A park operator wants a life-size-looking animatronic Tyrannosaurus that stands on its two hind legs on an artificial rock, outdoors, behind a visitor fence. When people come near, it plays a short show: it roars, looks round, blinks, breathes, and moves its jaw, forearms and tail. The skin must show no open gap at any moving joint. We expect to make 30 a year.

The figure travels complete by road and is set down by a fork truck. On most sites it stands loose on paving. On windier sites it is fixed afterwards with four M16 ground anchors, without taking the rock apart. Park fitters must reach every drive without cutting the skin. The control equipment stands on the ground beside the figure and is not counted in its mass.

| Target | Value |
|---|---|
| Length along the spine | about 6 m |
| Height while moving | 4.0 m at most |
| Width on the trailer | 2.5 m at most |
| Mass | 500 kg at most |
| Snout and tail, reach to either side of the middle | 1.0 m at most |
| Travel each way | neck sideways 20°, neck and head up and down 12° each, forearms 12°, tail sideways 15°, tail up and down 7° |
| Jaw | 45° or more, shut within 0.8 s |
| Blink | lid down within 0.3 s |
| Breathing | each flank 20 mm out, 10 times a minute |
| Visitor's downward pull on a wrist or the tail's tip | 200 N, held |
| Side wind, standing loose | 20 m/s |
| Supply | 230 V, 16 A socket, 2.4 kW at most |
| Weather protection of all electrics | IP44 or better |
| Stop | one latching button; neck, head, jaw, arms and tail stay where they are |

The designer's answer:

## What the loads come to

I budget 420 kg: base and rock 140, legs and pelvis 90, trunk 85, neck 30, head 22, jaw 7, forearms 8, tail 38. These are estimates until the first figure is weighed.

- **Wind.** 20 m/s gives 250 Pa. On about 4.6 m² centred 1.86 m up, that is 250 × 4.6 × 1.86 = 2140 N m of tipping.
- **Neck.** With neck and head lowered, 29 kg hangs about 1.05 m out and 30 kg about 0.25 m out: some 370 N m.
- **Tail.** 200 N on the tip of the lowered tail, 2.05 m from its pivot, is 410 N m before the tail's own weight.
- **Forearm.** 200 N at 0.443 m, the top of the swing, is 89 N m.

## Choices that shape the figure

| Question | Chosen | Alternative | Why it loses |
|---|---|---|---|
| Standing loose | Three 1600 mm sleepers under the rock, two of which stick out at its near side | Base as wide as the leg rails, ±330 mm | Rights only 420 × 9.81 × 0.33 = 1360 N m |
| Driving a joint | Gearbox, crank, push rod, lever | Gearbox on the joint's axis | It gives 120 N m; the neck needs 370 |
| Lifting the tail | 6 kN screw actuator on a 150 mm lever | The same crank drive | About 580 N m, weight included, would need a lever of about 195 mm and a brake to hold it |
| Body | Soft foam on steel ribs | Stiff shell | The flanks could not bulge 20 mm |
| Skin at a joint | Foam ball and socket under a loose knit sleeve | Foam carried straight across | At 335 mm radius, 25° of yaw would stretch it 146 mm |

## Legs, spine and base

A box-section spine, 80 × 80 × 4, runs from neck to tail over a hip beam. Ahead of the hips it carries about 1.6 kN m, or 55 MPa. The legs are mitred 80 × 60 tubes. If the left leg carried half of the 280 kg above the base as a free cantilever, its foot would see 735 N m and 40 MPa. Four M16 bolts hold each foot.

The line between the outer sleepers' near ends lies about 0.78 m from the middle at the mass centre. That rights 420 × 9.81 × 0.78 = 3210 N m, 1.5 times the wind's moment, so the figure tips at about 24 m/s. Sleepers that ended inside the rock, at 0.62 m, would right only 2550 N m, or 1.19 times. When the figure is about to tip, the rear sleeper's end carries some 2140 N, 0.54 m out from the rail, which makes about 135 MPa. A welded cap closes each end that shows. Four floor tabs take the anchors. A 100 mm well in the deck over each lets drill and socket down, and a foam plug with a fern hides it.

## Nine axes

Each large servo's joint turns in two housed ball bearings, so its gearbox carries no limb. The crank cannot push the lever past its dead centre. That makes the lever's length the hard stop: arcsin(crank/lever). Inductive switches act first on the servo axes.

| Axis | Need, estimated | Rated | Crank/lever, mm | Hard stop | Used |
|---|---|---|---|---|---|
| Neck yaw | 170 N m, wind | 240 | 40/86 | 27.7° | ±25° |
| Neck pitch | 370 | 415 | 40/140 | 16.6° | ±15° |
| Head pitch | 140 | 200 | 40/140 | 16.6° | ±15° |
| Jaw | 31 at rest, 67 starting | 50, peak 80 | 40/80 | 30° | 55° in all |
| Forearms | 89 plus weight | 105 | 25/88 | 16.5° | ±15° |
| Tail yaw | 190, wind | 290 | 40/104 | 22.6° | ±20° |
| Tail pitch | 410 plus weight | 880 | screw | 50 mm stroke | ±8° |

A balance spring relieves the neck pitch drive: 10.3 N/mm × 103 mm × 161 mm = 170 N m at mid travel. It is hooked in slack and drawn up by an eye bolt.

The tail uses 2 × 150 × sin 8° = 42 mm of stroke. Its screw locks itself, as does the forearms' worm gear. The five large servos have spring brakes.

For breathing, a two-lobed cam, 156 × 80, pushes two hinged ribs by (156 − 80)/2 = 38 mm at the rollers, 400 mm below the hinges. The paddles, 275 mm below them, move about 25 mm. At 6 rpm that is 12 breaths a minute. One small servo works both eyelids.

## Hide over the moving joints

Foam walls, mostly 20 to 40 mm thick, part along the middle of each limb, and no scale or fold overhangs, so each panel leaves a two-part mould. At neck, nape and tail the foam ball is sunk 14 to 21 mm under the sleeve, which leaves the knit room to fold. The shoulder's skin stays open underneath, in the armpit, where a foam cup keeps fingers out of the chest. The jaw slides over a foam drum at the throat.

## Materials and making at 30 a year

| Pieces | Material | Process | What it asks of the shape |
|---|---|---|---|
| Plates, levers, brackets | S235 | Laser cut, some drilled and tapped, mostly welded | Flat outlines |
| Frame, legs, sleepers | S235 tube | Sawn, welded | Straight lengths, mitres |
| Ribs, arm bones | S235 bar and rod | Bent | Bends in one plane |
| Most shafts, hubs | S355 | Turned | Plain diameters |
| Tail kingpin, paddle pins | Stainless 304 | Turned | Plain diameters |
| Hide, rock, mouth | Foam | Two-part moulds | Draft, no overhang |
| Joint sleeves, cheek webs | Stretch knit | Shaped on a former, brushed with silicone | Open sheets |
| Teeth, claws, eyeballs | Resin | Printed | Three tooth sizes |
| Eyelids, sensor hood | PA12 | Printed | None |
| Deck | 9 mm plywood | Laser cut | Three boards that pass the legs |

Flat, sawn and printed parts need no tooling. The moulds are worth making because every set of hide must fit the same ribs and sleeves.

Drives, bearings, rod ends, spring, connectors, ferns and the wired control cabinet are bought.

## Cables

The drivers sit in the floor cabinet, where they stay dry and within reach. A power and a signal cable plug in at the rear of the rock. The harness climbs the right leg and has a slack loop at the moving joints. A board at the pelvis gathers the ten limit switches and makes 5 V for the lids.

## Assembly and service

1. Weld the base and skeleton; bolt down the feet.
2. Fit neck, head, arm shaft, breathing gear and tail, then wire and run them bare.
3. Lay the deck and close the rock round the legs.
4. Glue on hide, mouth and joint sleeves; key the forearms to their shaft; add shoulder skins, toes and claws.
5. Press in seven foam hatches, moulded 4% over width; plant the ferns.

Once its push rod and cables are freed and two screws are out, the jaw motor leaves through the skull hatch on its own plate.

## Check against the brief

| Target | Verdict |
|---|---|
| 6 m length | Met: 5.8 m in straight lines through the joint centres |
| Height 4.0 m | Met: about 3.55 m, neck and head fully raised |
| Width 2.5 m | Met: about 2.1 m, from the rock's far side to the sleepers' near ends |
| Mass 500 kg | To be tested: 420 kg estimated |
| Side reach 1.0 m | Met: about 0.75 m |
| Travel | Met: see "Used" |
| Jaw 45°, 0.8 s | Angle met: 55°. Time to be tested with the hide on: about 0.6 s |
| Blink 0.3 s | Met: 60° at 300°/s, 0.2 s |
| Breathing | Rate met: 12 a minute. Bulge to be tested: the paddles move 25 mm, but foam gives |
| 200 N pull | Tail met: its tip rod runs on to about 45 mm from the tip, since a rod 160 mm shorter would leave the last 0.2 m only foam. Its root sees at most 200 × 663/785 = 169 MPa, where S235 over 16 mm thick yields at 225, and the screw gives 880 N m for about 580. Forearm to be tested: only 16 N m is left for the weight of both arms, which share a shaft. If they need more, a 95 mm lever would give 30 × 95/25 = 114 N m |
| Wind 20 m/s | To be tested: about 24 m/s estimated, which is 1.5 times the wind's moment, but the mass and its centre are estimates until the first figure is weighed |
| Supply | 16 A socket met: 230 × 16 = 3.7 kW. Power to be tested: the supplies can give 48 V × 42 A + 24 V × 15 A = 2.4 kW, and their losses come on top, so the show must draw less than that |
| IP44 | Met by the bought parts' ratings; the mains coupler and plug are the lowest, at IP44 |
| Stop | Met: one latching button in the cabinet's back cuts the drives; brakes, worm and screw hold the limbs |
| No open gaps | Missed in part: the armpits are open underneath, the gullet has an 18 mm slit for the jaw's keel, and the jaw clears the throat by about 3 mm. Stretch knit must close the armpits, and loose knit lips the other two: a pair that the keel parts as it swings, and one on the jaw's edge that brushes the throat. Their drag on jaw and forearms has to be tested. Neck, nape and tail are closed but for a drain under the tail; their sleeves are to be tested over many cycles |
| M16 anchors | Met: four 18 mm holes under wells |
| Reach to drives | To be tested through the hatches |
| Show when people come near | Drawn: an infrared sensor on a post starts it, and a speaker in the rock roars. The sensor's range is to be tested at the fence |
| Complete by road | Not shown: legs, feet and brakes have to be worked out for 0.8 g of braking, with the base lashed down |
| Fork lifting | Met: the rails clear the floor by 50 mm. The foam rim dips below 40 mm, where forks would press on it, so its near side has a notch for each fork, 200 mm wide and 70 mm high, about 0.35 m to either side of the mass centre. From the rock's edge it is at most 0.80 + 0.33 = 1.13 m to the far side of the far rail, so forks 1.2 m long carry both rails |

Open points and trade-offs:

- The jaw has no guard and the figure is not built for climbing, so it depends on the fence. The manual must ask for one that is hard to climb, with a locked gate, and give its height and its distance from the moving limbs by ISO 13857. The hazard stays open until the park agrees to such a fence.
- The lips meet at the cheeks first, which leaves the snout slightly open. The park has yet to say whether that counts as shut; if not, the lips must be cut back at the cheeks.
- 200 N sideways on a single finger claw would bend its 6 mm wire: 200 × 70/21.2 = 660 MPa. It must become 9 mm thick, for 196 MPa; the model still has 6 mm.
- The cabinet door opens only 73° before it meets the rock.
- The two outer sleepers stick out of the rock's near side by up to 0.1 m. They are 50 mm high, so a fitter can trip on them. Each end needs a sloped foam cover, which isn't drawn yet.

I have yet to put the knit for the armpits, the gullet and the jaw's edge into the model that follows. It holds up the release, and so do the sums for braking on the road, the finger wire, the sleepers' covers and the fence's figures in the manual.

design.py (build123d, millimetres) builds the pieces and their assembly, and ends with product, the parts list, where each made piece names the folder of its shop programs. Its other words: bodies: what moves as one, the first standing still; joins: how the copies of a body hold; joints: a tree, each at 0 in the pose drawn; loops: pins that close a linkage; followers: pushed along until they touch; springs: their two ends; cables: drawn only; order: each copy with the way it comes from, and how far; show: about six seconds of the product at work; beside: lies by the product; slings: cloth or cord fast to two bodies; yearly: how many are made in a year; spec: the ratings, loads, sizes and flows of such a product; drives: what moves each axis. Part 1 of 5:

FILE: design.py
"""Animatronic Tyrannosaurus, 6 m, on a rock base: a welded steel skeleton with nine driven axes under a skinned foam body."""

import math
from bisect import bisect
from collections import defaultdict, namedtuple
from contextlib import contextmanager
from functools import cache, partial, reduce
from itertools import accumulate, pairwise

from build123d import *
from build123d.topology import SkipClean, one_d, two_d


DRAFT = 0.06  # slope of moulded faces at the parting
SCALES = 0.11  # slope of the scales of the hide
PAST = 1.5  # how far a sculpted side runs past its parting
ABOVE, BELOW = (Align.CENTER, Align.CENTER, Align.MIN), (Align.CENTER, Align.CENTER, Align.MAX)
OVER = Rot(180, 0, 0)

# ---------------------------------------------------------------- the axes, as (x, z) in the middle plane
NECK_AT = (-1250, 2140)  # neck yaw and pitch cross here
HEAD_AT = (-1705, 2440)
JAW_AT = (-1850, 2478)
ARM_AT = (-1150, 1760)
TAIL_AT = (820, 1832)  # tail pitch and yaw cross here
# At each joint the sponge ends in a ball and socket that do not touch; the skin spans them unbroken, and stretches and folds
NECK_BALL, HEAD_BALL, HEAD_BALL_HALF, TAIL_BALL = 335, 308, 243, 355
LAP, LAP_WALL = 9, 7  # how far the outside of a socket's rim stands above that radius, and the rim's thickness
SKIN_THICK, BALL_SUNK, BALL_SUNK_MOST = 1, 14, 21  # the free skin, and how far the sponge lies under it
FEATHER = 0.5  # the share by which a sleeve thins toward its edge on the trunk
THROAT_R, THROAT_HALF, THROAT_WALL = 305, 205, 16  # the drum over which the jaw slides

# ---------------------------------------------------------------- the sculpture
# A limb is a list of rows, each a cross-section: back x, z; belly x, z; half width; wall;
# height of the widest line (0 belly, 1 back); fullness toward back and belly (2 an ellipse); y of its middle.
# But for the stride of the legs and the hatches, the far side mirrors the near one


def on_ball(centre, radius, half, back, belly, wall):
    """The row that a ball has between two angles of its side view."""
    ends = [centre[k] + radius * f(math.radians(a)) for a in (back, belly) for k, f in enumerate((math.cos, math.sin))]
    return (*ends, half * abs(math.sin(math.radians(belly - back) / 2)), wall, 0.5, 2, 2, 0)


TRUNK = [on_ball(NECK_AT, NECK_BALL + LAP, NECK_BALL + LAP, 41, 241, LAP_WALL), (-945, 2388, -1385, 1735, 348, 24, 0.48, 2, 2.1, 0), (-860, 2395, -1255, 1610, 358, 36, 0.46, 2.1, 2.3, 0),
         (-740, 2402, -970, 1540, 385, 34, 0.47, 2.2, 2.3, 0), (-520, 2410, -600, 1505, 410, 39, 0.5, 2.3, 2.2, 0), (-250, 2410, -280, 1450, 385, 38, 0.55, 2.3, 2, 0),
         (50, 2420, 30, 1385, 350, 32, 0.6, 2.6, 1.9, 0), (350, 2405, 350, 1385, 350, 32, 0.58, 2.7, 1.9, 0), (600, 2285, 600, 1425, 360, 30, 0.52, 2.2, 2, 0),
         on_ball(TAIL_AT, TAIL_BALL + LAP, TAIL_BALL + LAP, 100, 260, LAP_WALL)]
NECK = [*(on_ball(HEAD_AT, HEAD_BALL, HEAD_BALL_HALF, *row) for row in ((100, 214, 20), (80, 226, 28), (58, 238, 36))),
        (-1400, 2620, -1760, 2105, 255, 40, 0.55, 2.2, 1.9, 0), (-1270, 2545, -1640, 2030, 270, 40, 0.55, 2.2, 1.9, 0), (-1150, 2468, -1530, 1958, 305, 40, 0.52, 2.1, 1.9, 0),
        *(on_ball(NECK_AT, NECK_BALL, NECK_BALL, *row) for row in ((51, 233, 38), (34, 254, 34), (21, 270, 34)))]
TAIL = [*(on_ball(TAIL_AT, TAIL_BALL, TAIL_BALL, *row) for row in ((117, 243, 32), (104, 256, 32), (90, 270, 32))),
        (1150, 2100, 1170, 1520, 280, 27, 0.5, 2, 2, 0), (1600, 2075, 1660, 1570, 200, 30, 0.5, 2, 2, 0), (2020, 2165, 2150, 1720, 150, 26, 0.5, 2, 2, 0),
        (2330, 2305, 2510, 1950, 105, 24, 0.5, 2, 2, 0), (2580, 2445, 2720, 2220, 62, 22, 0.5, 2, 2, 0), (2730, 2520, 2795, 2420, 30, 22, 0.5, 2, 2, 0),
        (2785, 2532, 2802, 2510, 8, 22, 0.5, 2, 2, 0)]
SKULL = [(-2618, 3030, -2638, 2998, 22, 25, 0.4, 2, 2.5, 0), (-2588, 3054, -2634, 2980, 68, 25, 0.35, 2.3, 3, 0), (-2525, 3080, -2608, 2944, 103, 25, 0.3, 2.4, 4, 0),
         (-2430, 3094, -2560, 2880, 124, 25, 0.25, 2.4, 4, 0), (-2358, 3062, -2500, 2834, 134, 25, 0.22, 2.3, 4, 0), (-2277, 3046, -2425, 2808, 143, 25, 0.2, 2.3, 4, 0),
         (-2176, 3032, -2348, 2745, 165, 25, 0.2, 2.2, 4, 0), (-2075, 3020, -2285, 2662, 205, 25, 0.17, 2, 4, 0), (-1980, 2975, -2180, 2640, 232, 25, 0.17, 2, 4, 0),
         (-1885, 2910, -2070, 2605, 246, 25, 0.18, 2.1, 4, 0), (-1785, 2820, -1960, 2545, 250, 25, 0.2, 2.2, 4, 0), (-1665, 2782, -1870, 2465, 253, 18, 0.24, 2.3, 3.5, 0),
         (-1560, 2722, -1735, 2425, HEAD_BALL_HALF + LAP - 4, 12, 0.2, 2, 3, 0)]
JAW = [(-2795, 2212, -2792, 2180, 20, 20, 0.5, 2, 2, 0), (-2775, 2222, -2768, 2155, 62, 20, 0.6, 3, 2.2, 0), (-2700, 2228, -2690, 2135, 92, 20, 0.65, 4, 2.4, 0),
       (-2610, 2244, -2590, 2136, 108, 20, 0.65, 4, 2.5, 0), (-2525, 2300, -2490, 2150, 128, 20, 0.62, 4, 2.6, 0), (-2425, 2362, -2380, 2185, 160, 22, 0.6, 3.4, 2.7, 0),
       (-2305, 2392, -2265, 2195, 196, 25, 0.55, 3.2, 3, 0), (-2180, 2470, -2140, 2195, 228, 25, 0.48, 3, 3.2, 0), (-2060, 2505, -2030, 2205, 238, 30, 0.48, 3, 3, 0),
       (-1965, 2497, -1950, 2215, 234, 35, 0.52, 3.4, 2.6, 0), (-1880, 2480, -1890, 2265, 216, 35, 0.55, 3.4, 2.4, 0)]
THROAT = [on_ball(JAW_AT, THROAT_R, THROAT_HALF, 200 - a, 200 + a, THROAT_WALL) for a in (3, 18, 36, 54, 72, 88)]
ARM_Y = 292
SHOULDER_BALL, SHOULDER_HALF = 102, 84
ARM = [*(on_ball(ARM_AT, SHOULDER_BALL, SHOULDER_HALF, a, 180 - a, 30) for a in (75, 40, 0)),
       (-1062, 1665, -1232, 1685, 72, 35, 0.5, 2, 2, 0), (-1075, 1555, -1222, 1632, 62, 30, 0.5, 2, 2, 0), (-1175, 1495, -1245, 1614, 60, 30, 0.5, 2, 2, 0),
       (-1320, 1503, -1325, 1610, 52, 27, 0.5, 2, 2, 0), (-1440, 1515, -1452, 1600, 44, 24, 0.5, 2, 2, 0), (-1505, 1492, -1540, 1575, 54, 24, 0.5, 2.4, 2.4, 0),
       (-1540, 1480, -1575, 1535, 52, 24, 0.5, 3, 3, 0)]
FINGER = [(0, 32, 0, -30, 25, 0, 0.5, 2.7, 2.7, 0), (-30, 28, -22, -25, 24, 0, 0.5, 2.2, 2.2, 0), (-62, 10, -38, -28, 21, 0, 0.5, 2, 2, 0), (-78, -15, -50, -39, 17, 0, 0.5, 2, 2, 0)]
TOE = [(-112, 456, -50, 436, 44, 0, 0.5, 2, 2, 0), (-165, 380, -70, 330, 52, 0, 0.5, 2.2, 2, 0), (-245, 270, -120, 190, 62, 0, 0.5, 2.2, 2, 0), (-330, 185, -170, 20, 68, 0, 0.5, 2.2, 3, 0),
       (-400, 140, -330, -15, 68, 0, 0.45, 2.2, 3, 0), (-470, 126, -440, -10, 70, 0, 0.45, 2.2, 3, 0), (-510, 108, -500, 8, 52, 0, 0.45, 2.2, 2.5, 0)]


def upright(rows):
    """Rows of a leg from its level sections: z; heel x; shin x; half width; wall; y of its middle."""
    return [(back, z, front, z, half, wall, 0.5, 2.2, 2.2, y) for z, back, front, half, wall, y in rows]


def lying(rows, fullness):
    """Rows of a dome or trough whose height runs along y: x; one rim; the other rim; height; wall; level of the rims."""
    return [(x, one, x, other, high, wall, 0.5, fullness, fullness, level) for x, one, other, high, wall, level in rows]


SHOULDER = [(back, z, front, z, half, 0, 0.5, fullness, fullness, 40 - ARM_Y) for z, back, front, half, fullness in (
    (1672, -1052, -1244, 113, 2.6), (1720, -1020, -1268, 125, 2.4), (1770, -985, -1290, 133, 2.1), (1830, -950, -1304, 140, 1.95),
    (1890, -920, -1296, 141, 1.85), (1950, -890, -1274, 132, 1.8), (2010, -880, -1240, 100, 1.8))]
SOLE_Z = 300  # top of the rock
LEFT_LEG = upright([(SOLE_Z, -190, -545, 170, 40, -250), (430, -215, -505, 150, 35, -250), (600, -160, -430, 128, 30, -252), (770, -55, -345, 136, 30, -248), (900, -70, -335, 126, 30, -258),
                    (1080, -55, -375, 135, 35, -300), (1270, -30, -470, 170, 40, -350), (1450, -50, -500, 172, 40, -370), (1620, 190, -490, 195, 38, -365), (1800, 410, -410, 212, 38, -345),
                    (2000, 500, -300, 205, 38, -315), (2170, 490, -190, 170, 38, -275), (2290, 430, -80, 125, 45, -205), (2350, 340, 30, 70, 45, -90)])
RIGHT_LEG = upright([(SOLE_Z, 535, 175, 170, 40, 250), (430, 525, 215, 150, 30, 250), (600, 585, 295, 132, 30, 254), (750, 650, 368, 130, 30, 258), (880, 600, 240, 118, 30, 266),
                     (1030, 500, 30, 140, 35, 298), (1210, 390, -200, 178, 40, 340), (1420, 280, -330, 182, 40, 368), (1620, 310, -370, 195, 38, 365), (1800, 430, -350, 212, 38, 345),
                     (2000, 500, -280, 205, 38, 315), (2170, 490, -190, 170, 38, 275), (2290, 430, -80, 125, 45, 205), (2350, 340, 30, 70, 45, 90)])
LIP_SLOPE, CHIN_SLOPE = 29, -16  # the two gum lines, from the jaw's hinge
PALATE = lying([(-u, half, -half, high, wall, level) for u, half, high, wall, level in (
    (934, 18, 16, 20, 56), (918, 52, 30, 20, 48), (885, 84, 45, 20, 33), (816, 106, 62, 20, 3), (741, 116, 78, 20, -8), (663, 124, 78, 20, 3),
    (565, 142, 100, 18, -14), (470, 178, 140, 14, -54), (367, 208, 125, 12, -24), (215, 222, 104, 12, 0))], 3)
MOUTH_FLOOR = lying([(-u, half, -half, deep, 16, level) for u, half, deep, level in (
    (935, 16, 20, 8), (918, 44, 28, 5), (880, 64, 34, -1), (795, 78, 36, -9), (698, 94, 36, 19), (583, 116, 36, 51), (461, 138, 36, 49), (306, 148, 36, 88))], 4)
TONGUE = lying([(-u, half, -half, high, 0, level) for u, half, high, level in ((810, 14, 28, -27), (780, 36, 52, -26), (698, 50, 46, 0), (583, 62, 36, 32), (461, 70, 42, 30), (340, 70, 22, 61))], 2.5)
WEB = [(-445, 192), (-360, 200), (-290, 188), (-235, 163), (-184, 138), (-178, 118), (-100, 80), (-15, 6), (-150, -8), (-220, 0), (-300, -13), (-342, -25), (-418, -85), (-462, -112), (-520, -132)]  # about the jaw's hinge
WEB_WAIST = (-402, 70)
# A stone is its widest outline, and courses from the rim up: how far each lies inside that outline
ROCK_RIM_Z = 45
ROCK = [(-1690, -470), (-1560, -560), (-1330, -585), (-1170, -580), (-950, -625), (-620, -610), (-350, -670), (-50, -680), (300, -735), (560, -775), (740, -795), (880, -710), (960, -480), (985, -100), (980, 350), (930, 700), (790, 880),
        (450, 960), (-100, 1130), (-700, 1190), (-1200, 1150), (-1520, 1170), (-1690, 1030), (-1750, 760), (-1830, 420), (-1810, 210), (-1855, -30), (-1810, -270)]
ROCK_COURSES = [(110, 50), (24, 36), (6, 64), (0, 100), (6, 135), (20, 172), (42, 208), (74, 243), (116, 271), (170, 290), (235, 299)]
BOULDER = [(-365, 20), (-300, -130), (-190, -240), (0, -320), (180, -320), (290, -190), (280, 40), (210, 230), (20, 320), (-170, 300), (-320, 190)]
BOULDER_COURSES = [(0, 0), (4, 45), (12, 90), (24, 135), (42, 180), (66, 222), (96, 262), (128, 294), (165, 316)]


def wrinkles(rise, width, count, first, last):
    """A run of uneven strokes that turn from the first line into the last."""
    return [(rise * (1 + 0.3 * math.sin(2.4 * i)), width,
             *((a + (c - a) * i / (count - 1) + width / 2 * math.sin(1.7 * i + 2.3 * k), b + (d - b) * i / (count - 1) + width / 2 * math.cos(2.9 * i + k))
               for k, ((a, b), (c, d)) in enumerate(zip(first, last)))) for i in range(count)]


def crags(point, size, rise):
    """How far a stone's face stands out at a point: it is broken into tilted slabs of about that size, with clefts between them."""
    cell, slabs = [round(v / size) for v in point], []
    for i, j, k in ((cell[0] + a, cell[1] + b, cell[2] + c) for a in (-1, 0, 1) for b in (-1, 0, 1) for c in (-1, 0, 1)):
        tilt = [math.sin(12.9 * n * i + 78.2 * j + 37.7 * n * n * k + n * i * j) for n in (1, 2, 3)]
        away = [v / size - m - 0.4 * t for v, m, t in zip(point, (i, j, k), tilt)]
        slabs.append((math.hypot(*away), sum(v * t for v, t in zip(away, tilt[1:] + tilt[:1]))))
    (near, slope), (next_near, _) = sorted(slabs)[:2]
    return rise * (min(1, 3 * (next_near - near)) * (1 + slope) - 0.55)


# Muscles, folds and wrinkles as strokes in the side view: rise, half width, points (x, z)
TRUNK_RELIEF = [(42, 120, (-1200, 1880), (-1100, 2010)),  # shoulder
                (-10, 45, (-990, 1720), (-960, 1880), (-900, 2100)),  # hollow behind it
                (28, 170, (-700, 1880), (-620, 2080)),  # rib cage
                (-26, 48, (-500, 1700), (-440, 1900), (-390, 2070), (-450, 2180), (-560, 2260)),  # crease before the thigh
                (22, 75, (-150, 2290), (380, 2310)),  # hip bone
                (13, 26, (-830, 2100), (-900, 1940), (-1010, 1820)), (13, 26, (-740, 2020), (-850, 1860), (-970, 1770)), (9, 26, (-660, 1930), (-770, 1790), (-900, 1720)),  # flank folds
                (14, 30, (-1030, 1670), (-810, 1640), (-520, 1630)), (-8, 24, (-980, 1600), (-500, 1560)),  # belly fold
                (14, 24, (-1390, 1770), (-1340, 1690), (-1260, 1630)), (-12, 20, (-1333, 1754), (-1244, 1677)),  # breast folds
                (-9, 13, (-1400, 1790), (-1362, 1700), (-1315, 1648)),  # cleft of the breast
                (-9, 18, (-950, 1612), (-730, 1587), (-500, 1579)), (6, 16, (-860, 1555), (-440, 1531)),  # belly creases
                *wrinkles(5, 22, 8, [(-900, 2400), (-880, 2280), (-900, 2170)], [(-330, 2410), (-380, 2280), (-480, 2120), (-560, 1800)]),
                *wrinkles(7, 22, 10, [(-240, 2420), (-230, 2340)], [(520, 2350), (490, 2280)])]
NECK_RELIEF = [(24, 80, (-1545, 2435), (-1400, 2310), (-1350, 2250)),  # neck muscle
               (-18, 30, (-1690, 2295), (-1650, 2240), (-1520, 2130), (-1420, 1980)),  # edge of the throat
               (14, 70, (-1700, 2060), (-1590, 1990)),  # fullness of the throat
               (-10, 20, (-1740, 2320), (-1810, 2230), (-1860, 2150)),  # crease behind the jaw
               (17, 24, (-1790, 2200), (-1680, 2140), (-1520, 2060), (-1430, 1960)), (-11, 16, (-1790, 2160), (-1670, 2095), (-1520, 2015)),
               (14, 16, (-1790, 2135), (-1660, 2060), (-1540, 1985), (-1430, 1915)), (-14, 18, (-1520, 1940), (-1400, 1880)),  # throat folds
               (-8, 12, (-1864, 2325), (-1790, 2332)), (-9, 13, (-1785, 2208), (-1712, 2185), (-1560, 2085), (-1440, 1985)),  # cracks beside them
               (12, 18, (-1530, 1965), (-1470, 1950), (-1420, 1970)), (10, 15, (-1430, 1845), (-1415, 1875)),  # the dewlap's two lobes
               *wrinkles(-3, 12, 6, [(-1800, 2135), (-1770, 2180)], [(-1570, 1985), (-1545, 2030)]),  # cross wrinkles of the throat
               *wrinkles(6, 13, 4, [(-1640, 2690), (-1690, 2570), (-1740, 2450)], [(-1510, 2680), (-1590, 2540), (-1660, 2430)]),  # nape
               *wrinkles(10, 19, 8, [(-1470, 2675), (-1570, 2500), (-1650, 2360)], [(-1090, 2440), (-1240, 2260), (-1370, 2070)])]
TAIL_RELIEF = [(12, 110, (1050, 1880), (1700, 1860)),
               *wrinkles(4, 30, 14, [(900, 2170), (930, 1900), (890, 1660)], [(2470, 2390), (2560, 2250), (2590, 2130)])]
EYE_AT, EYE_Y = (-2050, 2885), 147
SKULL_RELIEF = [(44, 30, (-2125, 2925), (-2060, 2950), (-2000, 2940), (-1972, 2900)),  # brow
                (30, 30, (-1960, 2850), (-1915, 2810), (-1880, 2750)),  # horn behind the eye
                (12, 22, (-2160, 2900), (-2185, 2820)),  # ridge before it
                (-17, 48, (-2075, 2875), EYE_AT), (8, 13, (-2115, 2860), (-2085, 2822), (-2030, 2820), (-2000, 2850)),  # orbit and bag
                (-15, 38, (-2400, 2935), (-2260, 2875)),  # hollow before the eye
                (-11, 15, (-2555, 3010), (-2505, 2998)), (8, 24, (-2540, 3055), (-2450, 3050)),  # nostril
                (18, 36, (-2275, 2705), (-2180, 2700), (-2070, 2670), (-1940, 2610)),  # cheek bone
                (-8, 40, (-1990, 2750), (-1940, 2700)),  # temple
                (6, 18, (-2590, 2965), (-2500, 2875), (-2410, 2840), (-2330, 2775)),  # lip
                *wrinkles(8, 13, 7, [(-2390, 3075), (-2410, 3025)], [(-2130, 3035), (-2160, 2985)]),  # knobs of the nose
                *wrinkles(11, 13, 5, [(-2100, 2955)], [(-1955, 2935)]), *wrinkles(10, 14, 4, [(-1890, 2915), (-1930, 2860)], [(-1780, 2815), (-1860, 2700)]),
                *wrinkles(6, 14, 6, [(-2240, 2790)], [(-2000, 2740)]), *wrinkles(6, 14, 7, [(-2250, 2740)], [(-1960, 2680)]),  # warts of the cheek
                *wrinkles(8, 13, 4, [(-1735, 2800), (-1790, 2680), (-1850, 2560)], [(-1600, 2745), (-1670, 2630), (-1730, 2540)])]  # folds of the nape
JAW_RELIEF = [(34, 90, (-2135, 2300), (-2075, 2340)),  # jaw muscle
              (-17, 34, (-2215, 2375), (-2265, 2310), (-2245, 2245)),  # hollow before it
              (14, 22, (-2310, 2335), (-2250, 2395), (-2160, 2455), (-2040, 2470), (-1985, 2400)),  # ridge over it
              (7, 24, (-2760, 2210), (-2600, 2235), (-2430, 2345)), (20, 42, (-2260, 2190), (-2170, 2180)),  # lip and gular pouch
              (-11, 13, (-2400, 2190), (-2290, 2212), (-2130, 2215), (-2010, 2228)),  # crease above the pouch
              *wrinkles(7, 15, 5, [(-2306, 2328)], [(-2150, 2445)]), *wrinkles(7, 15, 3, [(-2100, 2460)], [(-2000, 2425)]), *wrinkles(4, 14, 5, [(-2529, 2280)], [(-2350, 2352)])]  # knobs of its ridges
WEB_RELIEF = [*((-5, 10, (x, 240), (x, 0.3 * x + 180)) for x in range(-415, -180, 45)),
              *wrinkles(-6, 12, 3, [(-440, -30), (-330, 45), (-200, 80), (-110, 60)], [(-480, -115), (-340, -25), (-210, 10), (-70, 5)])]
SHOULDER_RELIEF = wrinkles(3, 11, 3, [(-1250, 1770), (-1170, 1800), (-1070, 1830)], [(-1235, 1705), (-1160, 1725), (-1060, 1745)])
FINGER_RELIEF = wrinkles(2, 5, 3, [(-20, 30), (-16, 0)], [(-62, 10), (-50, -10)])  # knuckles
ARM_RELIEF = [(7, 50, (-1170, 1740)), (5, 45, (-1270, 1560)), *wrinkles(-4, 13, 3, [(-1230, 1680), (-1130, 1650)], [(-1260, 1610), (-1200, 1550)]),
              *wrinkles(3, 13, 3, [(-1410, 1605), (-1400, 1520)], [(-1500, 1590), (-1480, 1510)])]
THIGH_RELIEF = [(19, 30, (0, 2085), (-210, 2010), (-340, 1880), (-390, 1790)), (16, 28, (200, 2160), (20, 2175), (-150, 2130), (-290, 1990)), (-14, 24, (20, 2030), (-180, 1955), (-300, 1840)),  # hip folds
                (-12, 26, (-160, 2195), (0, 2235), (250, 2215)), (-18, 40, (110, 1980), (160, 1790), (40, 1630)), (20, 130, (-200, 1740), (-60, 1860))]
LEFT_LEG_RELIEF = [*THIGH_RELIEF, (13, 26, (-490, 1610), (-430, 1530), (-240, 1530)), (-11, 24, (-490, 1480), (-300, 1470), (-60, 1500)), (-8, 24, (-420, 1680), (-280, 1630)),  # knee
                   (-12, 20, (-418, 1787), (-445, 1701)), (-10, 18, (-494, 1615), (-470, 1585)), (-8, 18, (-415, 1470), (-300, 1500), (-180, 1505)),  # its dimple and creases
                   (14, 80, (-130, 1290), (-140, 1180)), *wrinkles(5, 21, 5, [(-330, 950), (-200, 930), (-70, 950)], [(-380, 680), (-250, 660), (-110, 680)])]
RIGHT_LEG_RELIEF = [*THIGH_RELIEF, (13, 26, (-360, 1580), (-290, 1500), (-80, 1510)), (-11, 24, (-320, 1440), (-100, 1430), (250, 1480)),
                    (14, 80, (230, 1270), (310, 1130)), *wrinkles(5, 21, 5, [(180, 920), (370, 940), (540, 980)], [(350, 660), (490, 650), (630, 660)])]
TOE_GRID, SCUTE_DEEP = (18, 22, 0), 8  # a groove at every third section parts the scutes
TONGUE_RELIEF = [(-6, 14, (-740, 0), (-380, 0))]
# On the stones the strokes lie in the plan (x, y)
ROCK_RELIEF = [(105, 75, (-1330, 140), (-1290, 60)), (112, 88, (-1060, 60), (-1010, 10)),  # humps before the foot
               (22, 60, (-560, -510), (-250, -510)),  # ledge beside the foot
               (24, 130, (-1450, -440), (-1320, -460)), (22, 120, (-1700, -150)), (20, 120, (-1630, 850)), (22, 130, (700, -640)),  # knolls of the flanks
               (-30, 42, (-1620, 490), (-1840, 360)), (-26, 40, (-1640, 100), (-1860, 50)), (-26, 38, (-1630, -270), (-1700, -490)), (-26, 40, (-1130, -440), (-1090, -610)),
               (-26, 45, (-530, -520), (-640, -620)), (-28, 45, (110, -630), (100, -720))]  # clefts between them
BOULDER_RELIEF = [(-22, 36, (-230, -110), (-80, -40), (60, 110)), (22, 50, (-70, 40)), (12, 55, (-30, -100), (30, -70)),  # a cleft between two crowns
                  (-24, 75, (50, -220), (160, -160)), (34, 70, (-270, 170)), (-26, 40, (-120, 190), (-240, 40))]  # its slope, and a shoulder


def eased(rows, step, taper=0):
    """Rows on smooth curves through the given ones, a step apart: that share less at the start, and more at the end."""
    spans = [(math.dist(a[:2], b[:2]) + math.dist(a[2:4], b[2:4])) / 2 + abs(a[4] - b[4]) / 2 for a, b in zip(rows, rows[1:])]
    rates = [[(v - u) / h for u, v in zip(a, b)] for a, b, h in zip(rows, rows[1:], spans)]
    slopes = [rates[0], *([(p * k + q * h) / (h + k) for p, q in zip(a, b)] for a, b, h, k in zip(rates, rates[1:], spans, spans[1:])), rates[-1]]
    run, count, out = [0, *accumulate(spans)], math.ceil(sum(spans) / step), []
    for i in range(count + 1):
        k = min(bisect(run, s := run[-1] * i / count * (1 + taper * (i / count - 1))), len(spans)) - 1
        t, h = (s - run[k]) / spans[k], spans[k]
        out.append([(1 + 2 * t) * (1 - t) ** 2 * a + t * (1 - t) ** 2 * h * p + t * t * (3 - 2 * t) * b + t * t * (t - 1) * h * q
                    for a, b, p, q in zip(rows[k], rows[k + 1], slopes[k], slopes[k + 1])])
    return out


def half_outline(row, inset=0):
    """Half of a row's outline from back to belly, inset under the skin: its girth, and what gives (height, width) at a distance along it."""
    depth, half, widest = math.dist(row[:2], row[2:4]) - 2 * inset, row[4] - inset, row[6]
    fine = []
    for k in range(241):
        c, s = math.cos(k * math.pi / 240), abs(math.sin(k * math.pi / 240))
        high, power = ((1 - widest) * depth, row[7]) if c > 0 else (widest * depth, row[8])
        r = (abs(c) ** power + s ** power) ** (-1 / power)
        fine.append((inset + widest * depth + r * c * (high - min(DRAFT * half, high / 3) * r * s), half * r * s))
    run = [0, *accumulate(math.dist(a, b) for a, b in pairwise(fine))]
    return run[-1], partial(along_line, fine, run)


def along_line(points, run, s):
    i = min(bisect(run, s), len(run) - 1) - 1
    return tuple(u + (v - u) * (s - run[i]) / (run[i + 1] - run[i]) for u, v in zip(points[i], points[i + 1]))


def contour(row, inset, count):
    girth, point = half_outline(row, inset)
    return [point(girth * k / count) for k in range(count + 1)]


def spot(row, height, width):
    """The point of a row's plane at that height over the belly and that far from its middle."""
    t = height / math.dist(row[:2], row[2:4])
    return row[2] + (row[0] - row[2]) * t, row[9] + width, row[3] + (row[1] - row[3]) * t


def relief(strokes, u, v):
    """How far the strokes raise the surface at a point of the view that they are drawn in."""
    total = 0
    for rise, width, *line in strokes:
        near = math.dist(line[0], (u, v))
        if near > 3 * width + 2 * math.dist(line[0], line[-1]):
            continue
        for (a, b), (c, d) in zip(line, line[1:]):
            t = max(0, min(1, ((u - a) * (c - a) + (v - b) * (d - b)) / ((c - a) ** 2 + (d - b) ** 2)))
            near = min(near, math.hypot(u - a - t * (c - a), v - b - t * (d - b)))
        if near < 3 * width:
            total += rise * math.exp(-(near / width) ** 2)
    return total


def skin_section(row, strokes, side, pitch, past, scales, shift):
    """One side of a row with its muscles, folds and scales. Points near a fold move onto it; the ends run past the parting, and none overhangs."""
    girth, point = half_outline(row)
    quarter = min(pitch, girth / 6) / 4
    marks = {j: s for j in range(-150, 150) if -2 * quarter < (s := girth / 2 + (j + 4 * (shift % 3)) * quarter) < girth + 2 * quarter}
    places = {j: spot(row, *point(max(0, min(s, girth))))[::2] for j, s in marks.items()}
    rise, inner = {j: relief(strokes, *place) for j, place in places.items()}, [j for j, s in marks.items() if 1.5 * quarter < s < girth - 1.5 * quarter]
    fold = {j: abs(2 * rise[j] - rise[j - 2] - rise[j + 2]) for j in inner}
    stations, raised = [], []
    for j in (j for j in inner if j % (12 if strokes is TRUNK_RELIEF and relief(UNDER_THIGH, *places[j]) > 1 else 4) == 0):
        crest = max((k for k in range(j - 1, j + 3) if k in fold), key=lambda k: fold[k] - 0.8 * abs(k - j))
        stations.append((marks[crest], ((j % 12 == 0) - 1 / 3) / (1 + fold[crest] / 6)))
    for s, peak in ((0, 0), *stations, (girth, 0)):
        (h0, w0), (h, w), (h1, w1) = (point(max(0, min(s + k * quarter, girth))) for k in (-2, 0, 2))
        across = math.hypot(h1 - h0, w1 - w0)
        facing = min(1, 3 * max(0, (h0 - h1) / across - 0.1))  # scales fade toward the parting
        lift = (relief(strokes, *spot(row, h, w)[::2]) + 4 * quarter * scales * facing * peak) / across
        raised.append([h + lift * (w1 - w0), w + lift * (h0 - h1) * (0 < s < girth)])
    for k in range(len(raised) // 2, len(raised) - 1):
        raised[k + 1][0] = min(raised[k + 1][0], raised[k][0] - DRAFT * abs(raised[k][1] - raised[k + 1][1]))
    for k in range(len(raised) // 2, 0, -1):
        raised[k - 1][0] = max(raised[k - 1][0], raised[k][0] + DRAFT * abs(raised[k][1] - raised[k - 1][1]))
    return [spot(row, h, side * (w - past)) for h, w in raised]


def skin_points(rows, strokes, side, grid, past=PAST, scales=SCALES):
    """The sections of one side of a limb, with their points staggered."""
    step, pitch, taper = grid
    rows, sections, shift = eased(rows, step, taper), [], 0
    for i, (last, row) in enumerate(pairwise([rows[0], *rows])):
        size = pitch * (1 + taper * (2 * i / len(rows) - 1))
        shift += 1.5 + sum((row[k] + row[k + 2] - last[k] - last[k + 2]) * (row[k] - row[k + 2]) for k in (0, 1)) / (2 * math.dist(row[:2], row[2:4]) * size)
        sections.append(skin_section(row, strokes, side, size, past, scales * (0 < i < len(rows) - 1), shift))
    return sections


def stitches(one, other):
    """The pairs of points that edges join between two sections: those that stretch the least skin, which run along the folds."""
    one, other, best = [*map(tuple, one)], [*map(tuple, other)], {(0, 0): (0, [(0, 0)])}

    def stretch(p, q, r):
        a, b, c = math.dist(p, q) ** 2, math.dist(q, r) ** 2, math.dist(r, p) ** 2
        return math.sqrt(abs(4 * a * b - (a + b - c) ** 2)) + 0.07 * a

    for i, p in enumerate(one):
        level = round(i * (len(other) - 1) / (len(one) - 1))
        for k in range(max(level - 2, i == 0), min(level + 3, len(other))):
            cost, path = min((best[last][0] + stretch(p, other[k], r), best[last][1]) for last, r in (((i - 1, k), one[i - 1]), ((i, k - 1), other[k - 1])) if last in best)
            best[i, k] = cost, [*path, (i, k)]
    return best[len(one) - 1, len(other) - 1][1]


def facets_of(sections, closed=True):
    """The triangles between the sections, by the numbers of their points."""
    starts, facets = [0, *accumulate(map(len, sections))], []
    for (one, other), (a, b) in zip(pairwise(sections), pairwise(starts)):
        for (i, k), (j, m) in pairwise(stitches(one, other) + [(0, len(other) - 1), (0, 0)] * closed):
            facets.append((a + i, a + j if j != i else b + m, b + k))
    return facets


def lofted(sections, like=None):
    """A solid through closed sections, stitched like others if those are given. Every third point is the peak of a six-sided scale; smooth parts are faceted alike"""
    points = [Vector(p) for section in sections for p in section]
    corners, maker, shell = [Vertex(p).wrapped for p in points], two_d.BRep_Builder(), two_d.TopoDS_Shell()
    facets = [range(len(sections[0]))[::-1], range(len(points) - len(sections[-1]), len(points)), *facets_of(like or sections)]

    @cache
    def edge(a, b):
        return one_d.BRepBuilderAPI_MakeEdge(corners[a], corners[b]).Edge() if a < b else edge(b, a).Reversed()

    maker.MakeShell(shell)
    for facet in facets:
        rim, normal, first = one_d.TopoDS_Wire(), Vector(), points[facet[0]]
        maker.MakeWire(rim)
        for a, b in pairwise((*facet, facet[0])):
            maker.Add(rim, edge(a, b))
        for a, b in pairwise(facet[1:]):
            normal += (points[a] - first).cross(points[b] - first)
        maker.Add(shell, two_d.BRepBuilderAPI_MakeFace(two_d.gp_Pln(first.to_pnt(), normal.to_dir()), rim, False).Face())
    shell.Closed(True)
    return Solid(Shell(shell))


def room(rows, side, step, count, shut=(0, 0), ripple=0):
    """The hollow under one side of a limb. It runs out past an open end, and stops that far short of a shut one."""
    rows = eased(rows, 10)
    rows = rows[shut[0] // 10:len(rows) - shut[1] // 10]
    for end, way in ((0, 1), (-1, -1)):
        rows[end] = [a + (a - b) * 0.6 for a, b in zip(rows[end], rows[end + way])]
    wide = eased([row for row in rows if min(row[4], math.dist(row[:2], row[2:4]) / 2) > row[5] + 9], step)
    return lofted([[spot(row, h, side * (w * (1 - ripple * (i % 3 == 1)) - 3)) for h, w in contour(row, row[5], count)] for i, row in enumerate(wide)])


def plain(rows, side, step, count, past):
    """One side of a limb without its folds, as a seat for it in its neighbour."""
    return lofted([[spot(row, h, side * (w - past)) for h, w in contour(row, 0, count)] for row in eased(rows, step)])


def whole(rows, strokes, grid):
    """Both sides of a small limb as one solid."""
    near, far = (skin_points(rows, strokes, side, grid, 0, 0) for side in (-1, 1))
    return lofted([a[-2:0:-1] + b[:-1] for a, b in zip(near, far)])


def beyond(rows, side, reach=4000):
    """All that lies across the parting from that side of a limb. A leg's parting wanders with z, a gum's with x."""
    level = rows[0][1] == rows[0][3] and rows[-1][1] == rows[-1][3]
    along, across = (Vector(0, 0, 1), Vector(1, 0, 0)) if level else (Vector(1, 0, 0), Vector(0, 0, 1))
    if len({row[9] for row in rows}) == 1:
        return Solid.make_box(2 * reach, reach, 2 * reach, Plane((-reach, rows[0][9] - reach * (side > 0), -reach)))
    line = [along * row[level] + Vector(0, row[9], 0) - across * reach for row in eased(rows, 17)]
    first, last, away = line[0] - along * 400, line[-1] + along * 400, Vector(0, -side * reach, 0)
    return Solid.extrude(Face(Wire.make_polygon([*line, last, last + away, first + away, first])), across * 2 * reach)


SKINS = {}


def inboard(section, ball):
    """How far a section lies from a ball's centre, toward the middle of its limb."""
    return ((Vector(section[0]) + Vector(section[-1])) / 2 - at(ball.centre)).dot(at(xy(heading(ball.toward))))


def sunk(point, ball):
    """The point of the sponge ball under a point of the free skin."""
    out = Vector(point) - at(ball.centre)
    r = max(math.hypot(out.X, out.Y * ball.radius / ball.half, out.Z), ball.radius + 1)
    return at(ball.centre) + out * (max(ball.radius - BALL_SUNK, r - BALL_SUNK_MOST) / r)


def sponge_points(rows, strokes, side, grid, scales):
    """The sections of a limb's sponge: sculpted where the skin lies on it, smooth and sunk at its balls."""
    sections = skin_points(rows, strokes, side, grid, PAST, scales)
    for ball in (ball for ball in BALLS.values() if ball.rows is rows):
        smooth = [[spot(row, h, side * (w - PAST)) for h, w in contour(row, 0, BALL_POINTS)] for row in eased(rows, grid[0], grid[2])]
        under = [i for i, section in enumerate(smooth) if inboard(section, ball) < ball.reach]
        for i in under:
            sections[i] = [sunk(p, ball) for p in smooth[i]] if i in (*under[:-2:3], under[-1]) else None
    return [section for section in sections if section]


def skin(rows, strokes, side, grid, scales):
    """One side of a limb as a solid, or both (side 0). It is built once, however many panels are cut from it."""
    if (key := (id(rows), side)) not in SKINS:
        twin = SKINS.get((id(rows), -side)) if not any(row[9] for row in rows) else None
        SKINS[key] = twin.mirror(Plane.XZ) if twin else lofted(sponge_points(rows, strokes, side, grid, scales)) if side else whole(rows, strokes, grid)
    return SKINS[key]


class Moulding:
    """A body less what lies across its parting. inner: the hollow and the sockets that open into it; outer: seats and holes sunk from outside; within: what bounds it; bores: drilled afterwards."""

    def __init__(self, body, across, side, inner=(), outer=(), within=None, bores=()):
        self.skin, self.beyond, self.side, self.inner, self.outer, self.within, self.bores = body, across, side, list(inner), list(outer), within, bores

    def part(self):
        bores = [Solid.make_cylinder(d / 2, depth, mouth) for mouth, d, depth in self.bores]
        with SkipClean(), BuildPart() as panel:
            blank = self.skin & self.within if self.within else self.skin
            add(blank.cut(*[self.beyond] * abs(self.side), *self.inner, *self.outer, *bores), clean=False)
        return panel.part


class Panel(Moulding):
    """One moulded side of a limb."""

    def __init__(self, rows, strokes, side, grid, inner=(), outer=(), within=None, scales=SCALES, slit=0, bores=()):
        super().__init__(skin(rows, strokes, side, grid, scales), Pos(0, side * slit, 0) * beyond(rows, side or 1), side, inner, outer, within, bores)


def swollen(sections, by, past, feather):
    """Sections of the near side, moved outward. The first and last stay flat, and the ends of each lie that far past the parting."""
    points, normals = [Vector(p) for section in sections for p in section], defaultdict(Vector)
    for facet in facets_of(sections, closed=False):
        for a, b, c in (facet[k:] + facet[:k] for k in range(3)):
            one, other = points[b] - points[a], points[c] - points[a]
            normals[a] += one.cross(other).normalized() * one.get_angle(other)
    outward, out = -math.copysign(by, sum(normal.Y for normal in normals.values())), []
    for first, end in pairwise([0, *accumulate(map(len, sections))]):
        square = (points[(first + end) // 2] - points[first]).cross(points[end - 1] - points[first]).normalized() * (first == 0 or end == len(points))
        out.append([])
        for k in range(first, end):
            parting = Vector(0, k in (first, end - 1), 0)
            normal = normals[k] - square * normals[k].dot(square) - parting * normals[k].Y
            out[-1].append(points[k] + normal.normalized() * outward * (1 - feather * (first == 0) * (1 + parting.Y / 3)) + parting * (past - PAST))
    return out


def trim_line(outline, reach=500):
    """All that lies within an outline of the side view."""
    with BuildPart() as inside:
        with BuildSketch(Plane.XZ):
            Polygon(*outline, align=None)
        extrude(amount=reach, both=True)
    return inside.part


def free_skin(within, *shapes, feather=0):
    """Skin on the near side, that lies over those runs of sections."""
    with SkipClean():
        outside, lining = (reduce(Solid.fuse, (lofted(swollen(sections, by, past, feather), sections) for sections in shapes)) for by, past in ((SKIN_THICK, PAST), (0, 2 * PAST)))
    return Moulding(outside, beyond(TRUNK, -1), -1, [lining], within=within)


def at(place, y=0):
    return Vector(place[0], y, place[1])


def heading(angle, length=1):
    return Vector(length, 0, 0).rotate(Axis.Z, angle)


def side_view(place, y=0, turn=0):
    """A frame at a place of the side view: its z looks out of the near side."""
    return Pos(at(place, y)) * Rot(90, 0, 0) * Rot(0, 0, turn)


def tip_of(rows):
    """The frame on the end face of a limb that points toward -x."""
    (x1, z1), (x0, z0) = sorted((rows[-1][:2], rows[-1][2:4]), key=lambda end: end[1])
    return Pos((x0 + x1) / 2, 0, (z0 + z1) / 2) * Rot(0, math.degrees(math.atan2(x0 - x1, z0 - z1)), 0)


def block(frame, low, high):
    """A box between two corners of a frame."""
    return frame * Solid.make_box(*(b - a for a, b in zip(low, high)), Plane(low))


def window(one, other, width, y0, y1):
    """A round-ended opening along y, between two places of the side view."""
    way = Vector(other) - Vector(one)
    with BuildPart() as opening:
        with BuildSketch(Plane(side_view(one, y1, math.degrees(math.atan2(way.Y, way.X))))):
            with Locations((way.length / 2, 0)):
                SlotCenterToCenter(way.length, width)
        extrude(amount=y1 - y0)
    return opening.part


@cache
def drum(centre, radius, half, toward, side):
    """One side of a ball that is flattened along y."""
    return plain([on_ball(centre, radius, half + 6, toward - a, toward + a, 0) for a in (8, 25, 45, 67, 90, 113, 135, 155, 172)], side, 60, 14, 6)


# ---------------------------------------------------------------- the hide
# Sponge under a skin of knit and silicone. Where the skin lies on the sponge the two are one wall
LIP, CHIN = side_view(JAW_AT, 0, -LIP_SLOPE), side_view(JAW_AT, 0, -CHIN_SLOPE)
HIP_AT, LEG_Y = (150, 1887), 290
LEG_BONES = {-1: [(-385, 154), (-195, 800), (-290, 1480), HIP_AT], 1: [(345, 154), (505, 750), (-40, 1420), HIP_AT]}  # sole, ankle, knee, hip
LEGS = {-1: (LEFT_LEG, LEFT_LEG_RELIEF), 1: (RIGHT_LEG, RIGHT_LEG_RELIEF)}
TOE_SPREAD, TOE_SEAT, TOE_LEAN = 33, 250, 18
TOES = {side: [Pos(x, side * 250, SOLE_Z) * Rot(0, 0, out + k * TOE_SPREAD) for k in (-1, 0, 1)] for side, x, out in ((-1, -240, -3), (1, 480, -3))}
TOE_ROOT = Pos(-TOE_SEAT, 0, 0) * Rot(0, TOE_LEAN, 0)
ARMPIT = [(1872, 28, 28, 140), (1845, 80, 80, 180), (1770, 120, 120, 195), (1705, 119, 110, 184), (1645, 130, 106, 174), (1590, 118, 90, 158)]  # z, behind and before the shoulder's axis, depth
ARMPIT_CUP, ARMPIT_HOLE = [(1892, 50, 50, 165), (1855, 102, 102, 200), (1770, 138, 138, 212), (1705, 138, 130, 202), (1645, 148, 124, 192), (1570, 134, 106, 174)], 26  # its wall keeps fingers out of the chest; the arms' shaft passes through
ARMPIT_Y, SHOULDER_WEB = ARM_Y + 95, Vector(-16, 110, 0)  # where the socket starts; from the front of the shoulder to the breast
SHOULDER_PATCH = [(-1275, 1673), (-1000, 1673), (-965, 1770), (-975, 1880), (-1060, 1950), (-1210, 1955), (-1310, 1860), (-1325, 1770)]
HATCHES = {  # flush plugs on the far side: limb, ends, width
    "Skull": ("skull", (-1978, 2757), (-1938, 2735), 160),  # jaw and eyelid drives
    "Neck": ("neck", (-1532, 2216), (-1432, 2368), 230),  # neck pitch and head pitch drives, balance spring
    "Flank": ("trunk", (-860, 1880), (-850, 2060), 220),  # neck yaw, arm and breathing drives
    "Back": ("trunk", (-30, 2402), (150, 2402), 130),  # junction board
    "Belly": ("trunk", (440, 1545), (445, 1620), 140),  # tail actuator
    "Tail": ("tail", (1098, 1750), (1098, 1890), 180),  # tail yaw drive and gimbal
    "Rock": ("rock", (785, -170), (785, 190), 150),  # connector panel and speaker
}
HATCH_SQUEEZE = 0.04  # of its width
DRAINS, DRAIN_WIDE = {"trunk": (190, 1400), "tail": (850, 1472), "jaw": (-2640, 2120)}, 10  # at the lowest point of each hollow
TRUNK_GRID, NECK_GRID, TAIL_GRID, SKULL_GRID, JAW_GRID = (31, 34, 0.25), (21, 25, 0), (34, 38, -0.2), (16, 18, 0.1), (21, 23, 0.1)  # pitch of the sections, of the points in each, their growth along the limb
OUTER_LEG_GRID, INNER_LEG_GRID, ARM_GRID, SHOULDER_GRID, BALL_POINTS = (27, 29, 0), (36, 40, 0), (19, 23, -0.2), (22, 26, 0), 14
UNDER_THIGH = [(2.7, 190, (-200, 1820), (200, 2020)), (2.7, 140, (100, 1820))]  # the flank is bare here
Ball = namedtuple("Ball", "rows centre radius half toward reach")  # the skin is free from the socket's rim to that reach along the limb
BALLS = {"nape": Ball(NECK, HEAD_AT, HEAD_BALL, HEAD_BALL_HALF, 327, 100), "neck": Ball(NECK, NECK_AT, NECK_BALL, NECK_BALL, 141, 115), "tail": Ball(TAIL, TAIL_AT, TAIL_BALL, TAIL_BALL, 0, 135)}
EYE_D, EYE_HOLE = 44, 50
LID_POCKET, LID_POCKET_D, LID_POCKET_Y = (-2008, 2856), 44, 163  # room for the lid's lever
ARM_BONE, ELBOW, WRIST = 20, (0, -200), (-402, -212)  # about the shoulder
WIRE_D, WIRE_BACK, WIRE_FORE, FINGER_Y = 6, 27.6, 90, 26  # a hairpin under the bone's end runs through both fingers into their claws
WIRE = Pos(0, 0, 4) * Rot(0, -29, 0)  # in a finger


def drain(limb):
    x, z = DRAINS[limb]
    return window((x, z - 45), (x, z + 45), DRAIN_WIDE, -DRAIN_WIDE / 2, DRAIN_WIDE / 2)


def hatchway(which, squeeze=0):
    _, one, other, wide = HATCHES[which]
    return window(one, other, wide * (1 + squeeze), -10, 480)


def hatchways(limb, side):
    return [hatchway(which) for which in HATCHES if HATCHES[which][0] == limb and side > 0]


def hatch_panel(which):
    """The part of a panel's wall that its hatchway takes out."""
    panel = {"skull": skull_panel, "neck": neck_panel, "trunk": trunk_panel, "tail": tail_panel, "rock": rock_panel}[HATCHES[which][0]](1)
    panel.inner, panel.outer, panel.within = panel.inner[:1], [], hatchway(which, HATCH_SQUEEZE)
    return panel


def trunk_panel(side):
    thigh = Vector(HIP_AT) + (Vector(LEG_BONES[side][2]) - Vector(HIP_AT)) * 0.5
    hip = window(HIP_AT, (thigh.X, thigh.Y), 196, *sorted((side * 50, side * 480)))
    armpit, cup = (plain([(ARM_AT[0] + aft, z, ARM_AT[0] - fore, z, deep, 0, 0.5, 4, 4, side * ARMPIT_Y) for z, aft, fore, deep in rows], -side, 50, 10, 0) for rows in (ARMPIT, ARMPIT_CUP))
    shaft = Solid.make_cylinder(ARMPIT_HOLE / 2, 90, Plane(at(ARM_AT, side * 140), z_dir=(0, side, 0)))
    return Panel(TRUNK, TRUNK_RELIEF, side, TRUNK_GRID, [room(TRUNK, side, 90, 14) - cup, hip, shaft, *hatchways("trunk", side), drain("trunk")], [armpit])


def neck_panel(side):
    return Panel(NECK, NECK_RELIEF, side, NECK_GRID, [room(NECK, side, 75, 12), *hatchways("neck", side)])


def tail_panel(side):
    bend, end = ((TIP_PLACE * Pos(*corner)).position for corner in RODS["Tail tip rod"][1][1:])
    bed = window((bend.X, bend.Z), (end.X, end.Z), TIP_ROD + 1, -TIP_ROD / 2, TIP_ROD / 2)
    return Panel(TAIL, TAIL_RELIEF, side, TAIL_GRID, [room(TAIL, side, 105, 10, (0, 100)), bed, *hatchways("tail", side), drain("tail")])


def sleeve_trim(sections):
    """A sleeve is cut straight across, a millimetre inside its first and last sections."""
    corners = []
    for end, way in ((0, 1), (-1, -1)):
        back, belly = (sections[end][k] + (Vector(sections[end + way][k]) - sections[end][k]).normalized() for k in (0, -1))
        corners += [back + (back - belly) / 10, belly + (belly - back) / 10][::way]
    return trim_line([(p.X, p.Z) for p in corners])


def sleeve_panel(joint):
    """The skin over a joint. One margin is glued on the limb; the other on the trunk's rim, or inside the skull's."""
    ball = BALLS[joint]
    strokes, grid = (TAIL_RELIEF, TAIL_GRID) if ball.rows is TAIL else (NECK_RELIEF, NECK_GRID)
    limb = skin_points(ball.rows, strokes, -1, grid)[::-1 if joint == "neck" else 1]
    limb = [[Vector(p) for p in section] for section in limb[:sum(inboard(section, ball) < ball.reach for section in limb) + 2]]
    if joint == "nape":
        return free_skin(sleeve_trim(limb[1:]), limb[1:])
    rim, *margin = skin_points(TRUNK, TRUNK_RELIEF, -1, TRUNK_GRID)[::1 if joint == "neck" else -1][:2 + (joint == "neck")]
    first, *limb = (section for section in limb if inboard(section, ball) > inboard(rim, ball) - grid[0] / 2)
    step_up = [(Vector(a) - b) for a, b in zip(*(resampled(section, 100) for section in (rim, first)))]
    risen = [[p + step_up[round(100 * k / (len(section) - 1))] * max(0, 0.8 - 0.2 * i) for k, p in enumerate(section)] for i, section in enumerate(limb)]
    edge = [Vector(p) - at(xy(heading(ball.toward, 3))) for p in margin[-1]]  # pressed into the sponge
    sections, outlet = [edge, *margin[-2::-1], rim, *risen], Solid.make_cylinder(DRAIN_WIDE / 2, 1200, Plane(side_view(DRAINS["tail"], 600)))
    return free_skin(sleeve_trim(sections) - outlet, sections, feather=FEATHER)


def resampled(section, count):
    points = [*map(tuple, section)]
    run = [0, *accumulate(math.dist(a, b) for a, b in pairwise(points))]
    return [along_line(points, run, run[-1] * k / count) for k in range(count + 1)]


def shoulder_panel():
    """The skin from the flank down over the shoulder's ball."""
    flank = skin_points(TRUNK, TRUNK_RELIEF, -1, TRUNK_GRID)[:24]
    hood = [[Vector(section[0]) + Vector(10, SHOULDER_WEB.Y), *section, Vector(section[-1]) + SHOULDER_WEB] for section in skin_points(SHOULDER, SHOULDER_RELIEF, -1, SHOULDER_GRID)]
    return free_skin(trim_line(SHOULDER_PATCH), hood, flank)


def gum_seat(rows, side, past=12):
    return plain([(*row[:4], row[4] + past - 1, *row[5:]) for row in rows], side, 40, 14, past)


def skull_panel(side):
    eye = Solid.make_cone(EYE_HOLE / 2 + 12, EYE_HOLE / 2 - 12, 160, Plane(at(EYE_AT, side * (EYE_Y - 70)), z_dir=(0, side, 0)))
    vault = LIP * gum_seat(PALATE, 1)
    pocket = Solid.make_cone(LID_POCKET_D / 2, LID_POCKET_D / 2 + 3, 50, Plane(at(LID_POCKET, side * LID_POCKET_Y), z_dir=(0, -side, 0)))
    return Panel(SKULL, SKULL_RELIEF, side, SKULL_GRID, [room(SKULL, side, 55, 12, (40, 0)), drum(HEAD_AT, HEAD_BALL + 2, HEAD_BALL_HALF + 2, 180, side), vault,
                                                      drum(JAW_AT, THROAT_R - 2, THROAT_HALF - 2, 200, side), eye, pocket, *hatchways("skull", side)], scales=1.5 * SCALES)


def jaw_panel(side):
    trough = CHIN * gum_seat(MOUTH_FLOOR, -1)
    return Panel(JAW, JAW_RELIEF, side, JAW_GRID, [room(JAW, side, 60, 8, (60, 170)), drum(JAW_AT, THROAT_R + 3, THROAT_HALF + 3, 120, side), trough, drain("jaw")])


THROAT_PART, GULLET_PART = ((-54, -54), (-400, -400), (-40, -400)), ((0, 0), (-400, 375), (-400, -400))  # about the jaw's hinge
GULLET_SLIT = 9  # each side of the jaw's keel


def throat_panel(side, corners, slit=0):
    """The part of the throat's drum within a triangle of the side view."""
    with BuildPart() as sector:
        with BuildSketch(Plane(side_view(JAW_AT, -20 * side))):
            Polygon(*corners, align=None)
        extrude(amount=-side * 300)
    return Panel(THROAT, [], side, (30, 34, 0), [drum(JAW_AT, THROAT_R - THROAT_WALL, THROAT_HALF - THROAT_WALL, 110, side), drum(HEAD_AT, HEAD_BALL + 2, HEAD_BALL_HALF + 2, 100, side)], within=sector.part, scales=SCALES / 2, slit=slit)


def arm_panel(side):
    wrist = Vector(ARM_AT) + Vector(WRIST)
    wire = [(p.X, p.Z) for p in ((tip_of(ARM) * WIRE * Pos(x, 0, 0)).position for x in (WIRE_BACK, -10))]
    beds = [window(*wire, WIRE_D, -FINGER_Y - WIRE_D / 2, FINGER_Y + WIRE_D / 2), window((wrist.X + 60, wrist.Y + 2), (wrist.X + 7, wrist.Y), ARM_BONE + 1, -ARM_BONE / 2, ARM_BONE / 2)]
    return Panel(ARM, ARM_RELIEF, side, ARM_GRID, [room(ARM, side, 40, 6, (40, 40)), *beds], [Solid.make_cylinder(10, 110, Plane(at(ARM_AT, 10), z_dir=(0, 1, 0)))] * (side > 0))


@cache
def flank_of(leg):
    return lofted(skin_points(TRUNK[3:], TRUNK_RELIEF[:5], leg, (65, 70, 0), 4, 0))


def leg_panel(leg, side):
    rows, strokes = LEGS[leg]
    flank, seats = flank_of(leg), [block(toe * TOE_ROOT, (-200, -200, -100), (0, 200, 470)) for toe in TOES[leg]]
    outside = side == leg
    return Panel(rows, strokes, side, OUTER_LEG_GRID if outside else INNER_LEG_GRID, [room(rows, side, 90, 10, (0, 90)), *[flank] * outside], [*seats, *[flank] * (not outside)])


def palate_panel():
    return Panel(PALATE, [], 1, (25, 40, 0), [room(PALATE, 1, 26, 14, (30, 0), 0.07), *(root_hole(*tooth) for tooth in UPPER_TEETH)], scales=0)


def mouth_floor_panel():
    return Panel(MOUTH_FLOOR, [], -1, (25, 26, 0), [room(MOUTH_FLOOR, -1, 40, 10, (30, 0)), *(root_hole(*tooth) for tooth in LOWER_TEETH)], scales=0)


def tongue_panel():
    return Panel(TONGUE, TONGUE_RELIEF, 1, (22, 18, 0), scales=0)


def web_panel():
    """Wrinkled skin that folds as the mouth shuts."""
    heights = range(-198, 262, 13)
    under = lofted([[(x, -80, heights[0]), *((x, relief(WEB_RELIEF, x, z) - SKIN_THICK / 2, z) for z in heights), (x, -80, heights[-1])] for x in range(-580, 50, 15)])
    with BuildPart() as outline:
        with BuildSketch(Plane.XZ):
            with BuildLine():
                Polyline(*WEB)
                ThreePointArc(WEB[-1], WEB_WAIST, WEB[0])
            make_face()
        extrude(amount=20, both=True)
    return Moulding(Pos(0, SKIN_THICK, 0) * under, under, 1, within=outline.part)


def toe_panel():
    wedge = [block(Rot(0, 0, -way * TOE_SPREAD / 2), (-900, min(0, way * 300), -100), (100, max(0, way * 300), 700)) for way in (-1, 1)]
    crowns = [(row[:2], spot(row, math.dist(row[:2], row[2:4]) - 34, 0)[::2]) for row in eased(TOE, TOE_GRID[0])[2:-2]]
    scutes = [(SCUTE_DEEP * (-0.3, 0.6, 0.6)[i % 3], 6, *crown) for i, crown in enumerate(crowns)]
    return Panel(TOE, scutes, 0, TOE_GRID, outer=[block(TOE_ROOT, (0, -200, -100), (400, 200, 700)), *wedge])


def finger_panel():
    return Panel(FINGER, FINGER_RELIEF, 0, (9, 14, 0), bores=[(Plane(WIRE * Pos(3, 0, 0) * Rot(0, -90, 0)), WIRE_D, WIRE_FORE - WIRE_D)])

def tooth_row(gum, side, first, pitch, kinds, inset=9):
    """Teeth along both rims of a gum, from the front back: (place, kind)."""
    rim = [Vector(row[0], row[9], row[1] - inset) for row in eased(gum, 2) if row[0] > gum[0][0] + inset / 2]
    run = [0, *accumulate((b - a).length for a, b in zip(rim, rim[1:]))]
    spots = [rim[bisect(run, first + k * pitch)] for k in range(len(kinds))]
    return [(Pos(p.X + inset / 2, p.Y + side * TOOTH_SUNK, way * p.Z) * Rot(90 * side, 0, 0), kind) for p, kind in zip(spots, kinds) for way in (1, -1)]


def root_hole(place, kind):
    return block(place, (-ROOT / 2, -ROOT / 2, -TEETH[kind][3]), (ROOT / 2, ROOT / 2, 12))


TEETH = {"s": ("Small tooth", 20, 6, 9), "m": ("Middle tooth", 30, 8, 15), "l": ("Large tooth", 43, 10, 22)}  # name, length, half width, root
ROOT, TOOTH_SUNK = 6, 2  # a square root keeps each tooth hooked toward the throat
UPPER_TEETH = tooth_row(PALATE, 1, 0, 21, "sssmmmlmlmllmlmmssss")
LOWER_TEETH = tooth_row(MOUTH_FLOOR, -1, 4, 24, "sssssmmmmmsssss")  # the far row
TOE_CLAW = [(0, 2, 0, 44), (21, 1, 4, 43), (42, -3, 10, 39), (64, -12, 17, 33), (84, -24, 26, 25), (103, -40, 37, 15), (119, -59, 50, 3)]  # forward, up, droop, radius
CLAW_HOLLOW = 37, 10, 68  # radius at the root, at the floor, depth
FINGER_CLAW = [(0, 0, 0, 14), (22, -2, 12, 11), (40, -11, 35, 6), (50, -24, 55, 2)]


def horn(rows):
    """A curved, pointed horn that grows toward -x."""
    with BuildPart() as part:
        for forward, up, droop, radius in rows:
            with BuildSketch(Plane(Pos(-forward, 0, up) * Rot(0, -90 - droop, 0))):
                Circle(radius)
        loft(ruled=True)
    return part.part


def make_toe_claw():
    with BuildPart() as claw:
        add(horn(TOE_CLAW))
        with Locations(Plane((0, 0, TOE_CLAW[0][1]), z_dir=(-1, 0, 0))):
            Cone(*CLAW_HOLLOW, align=ABOVE, mode=Mode.SUBTRACT)
    return claw.part


def make_finger_claw():
    with BuildPart() as claw:
        add(horn(FINGER_CLAW))
        with Locations(tip_of(FINGER).inverse() * WIRE * Rot(0, -90, 0)):
            Cylinder(WIRE_D / 2 + 0.1, WIRE_FORE + 0.5, align=ABOVE, mode=Mode.SUBTRACT)
    return claw.part


def make_tooth(kind):
    _, length, half, root = TEETH[kind]
    with BuildPart() as tooth:
        for up, size in ((0, 1), (0.35, 0.92), (0.7, 0.58), (1, 0.14)):
            with BuildSketch(Plane((0.2 * length * up * up, 0, length * up))):
                Polygon(*((half * size * math.cos(k * math.pi / 6), 0.8 * half * size * math.sin(k * math.pi / 6)) for k in range(12)), align=None)  # faceted like the hide
        loft(ruled=True)
        Box(ROOT, ROOT, root, align=BELOW)
    return tooth.part


# ---------------------------------------------------------------- the rock
GROUND = Pos(0, 0, ROCK_RIM_Z) * Rot(90, 0, 0)
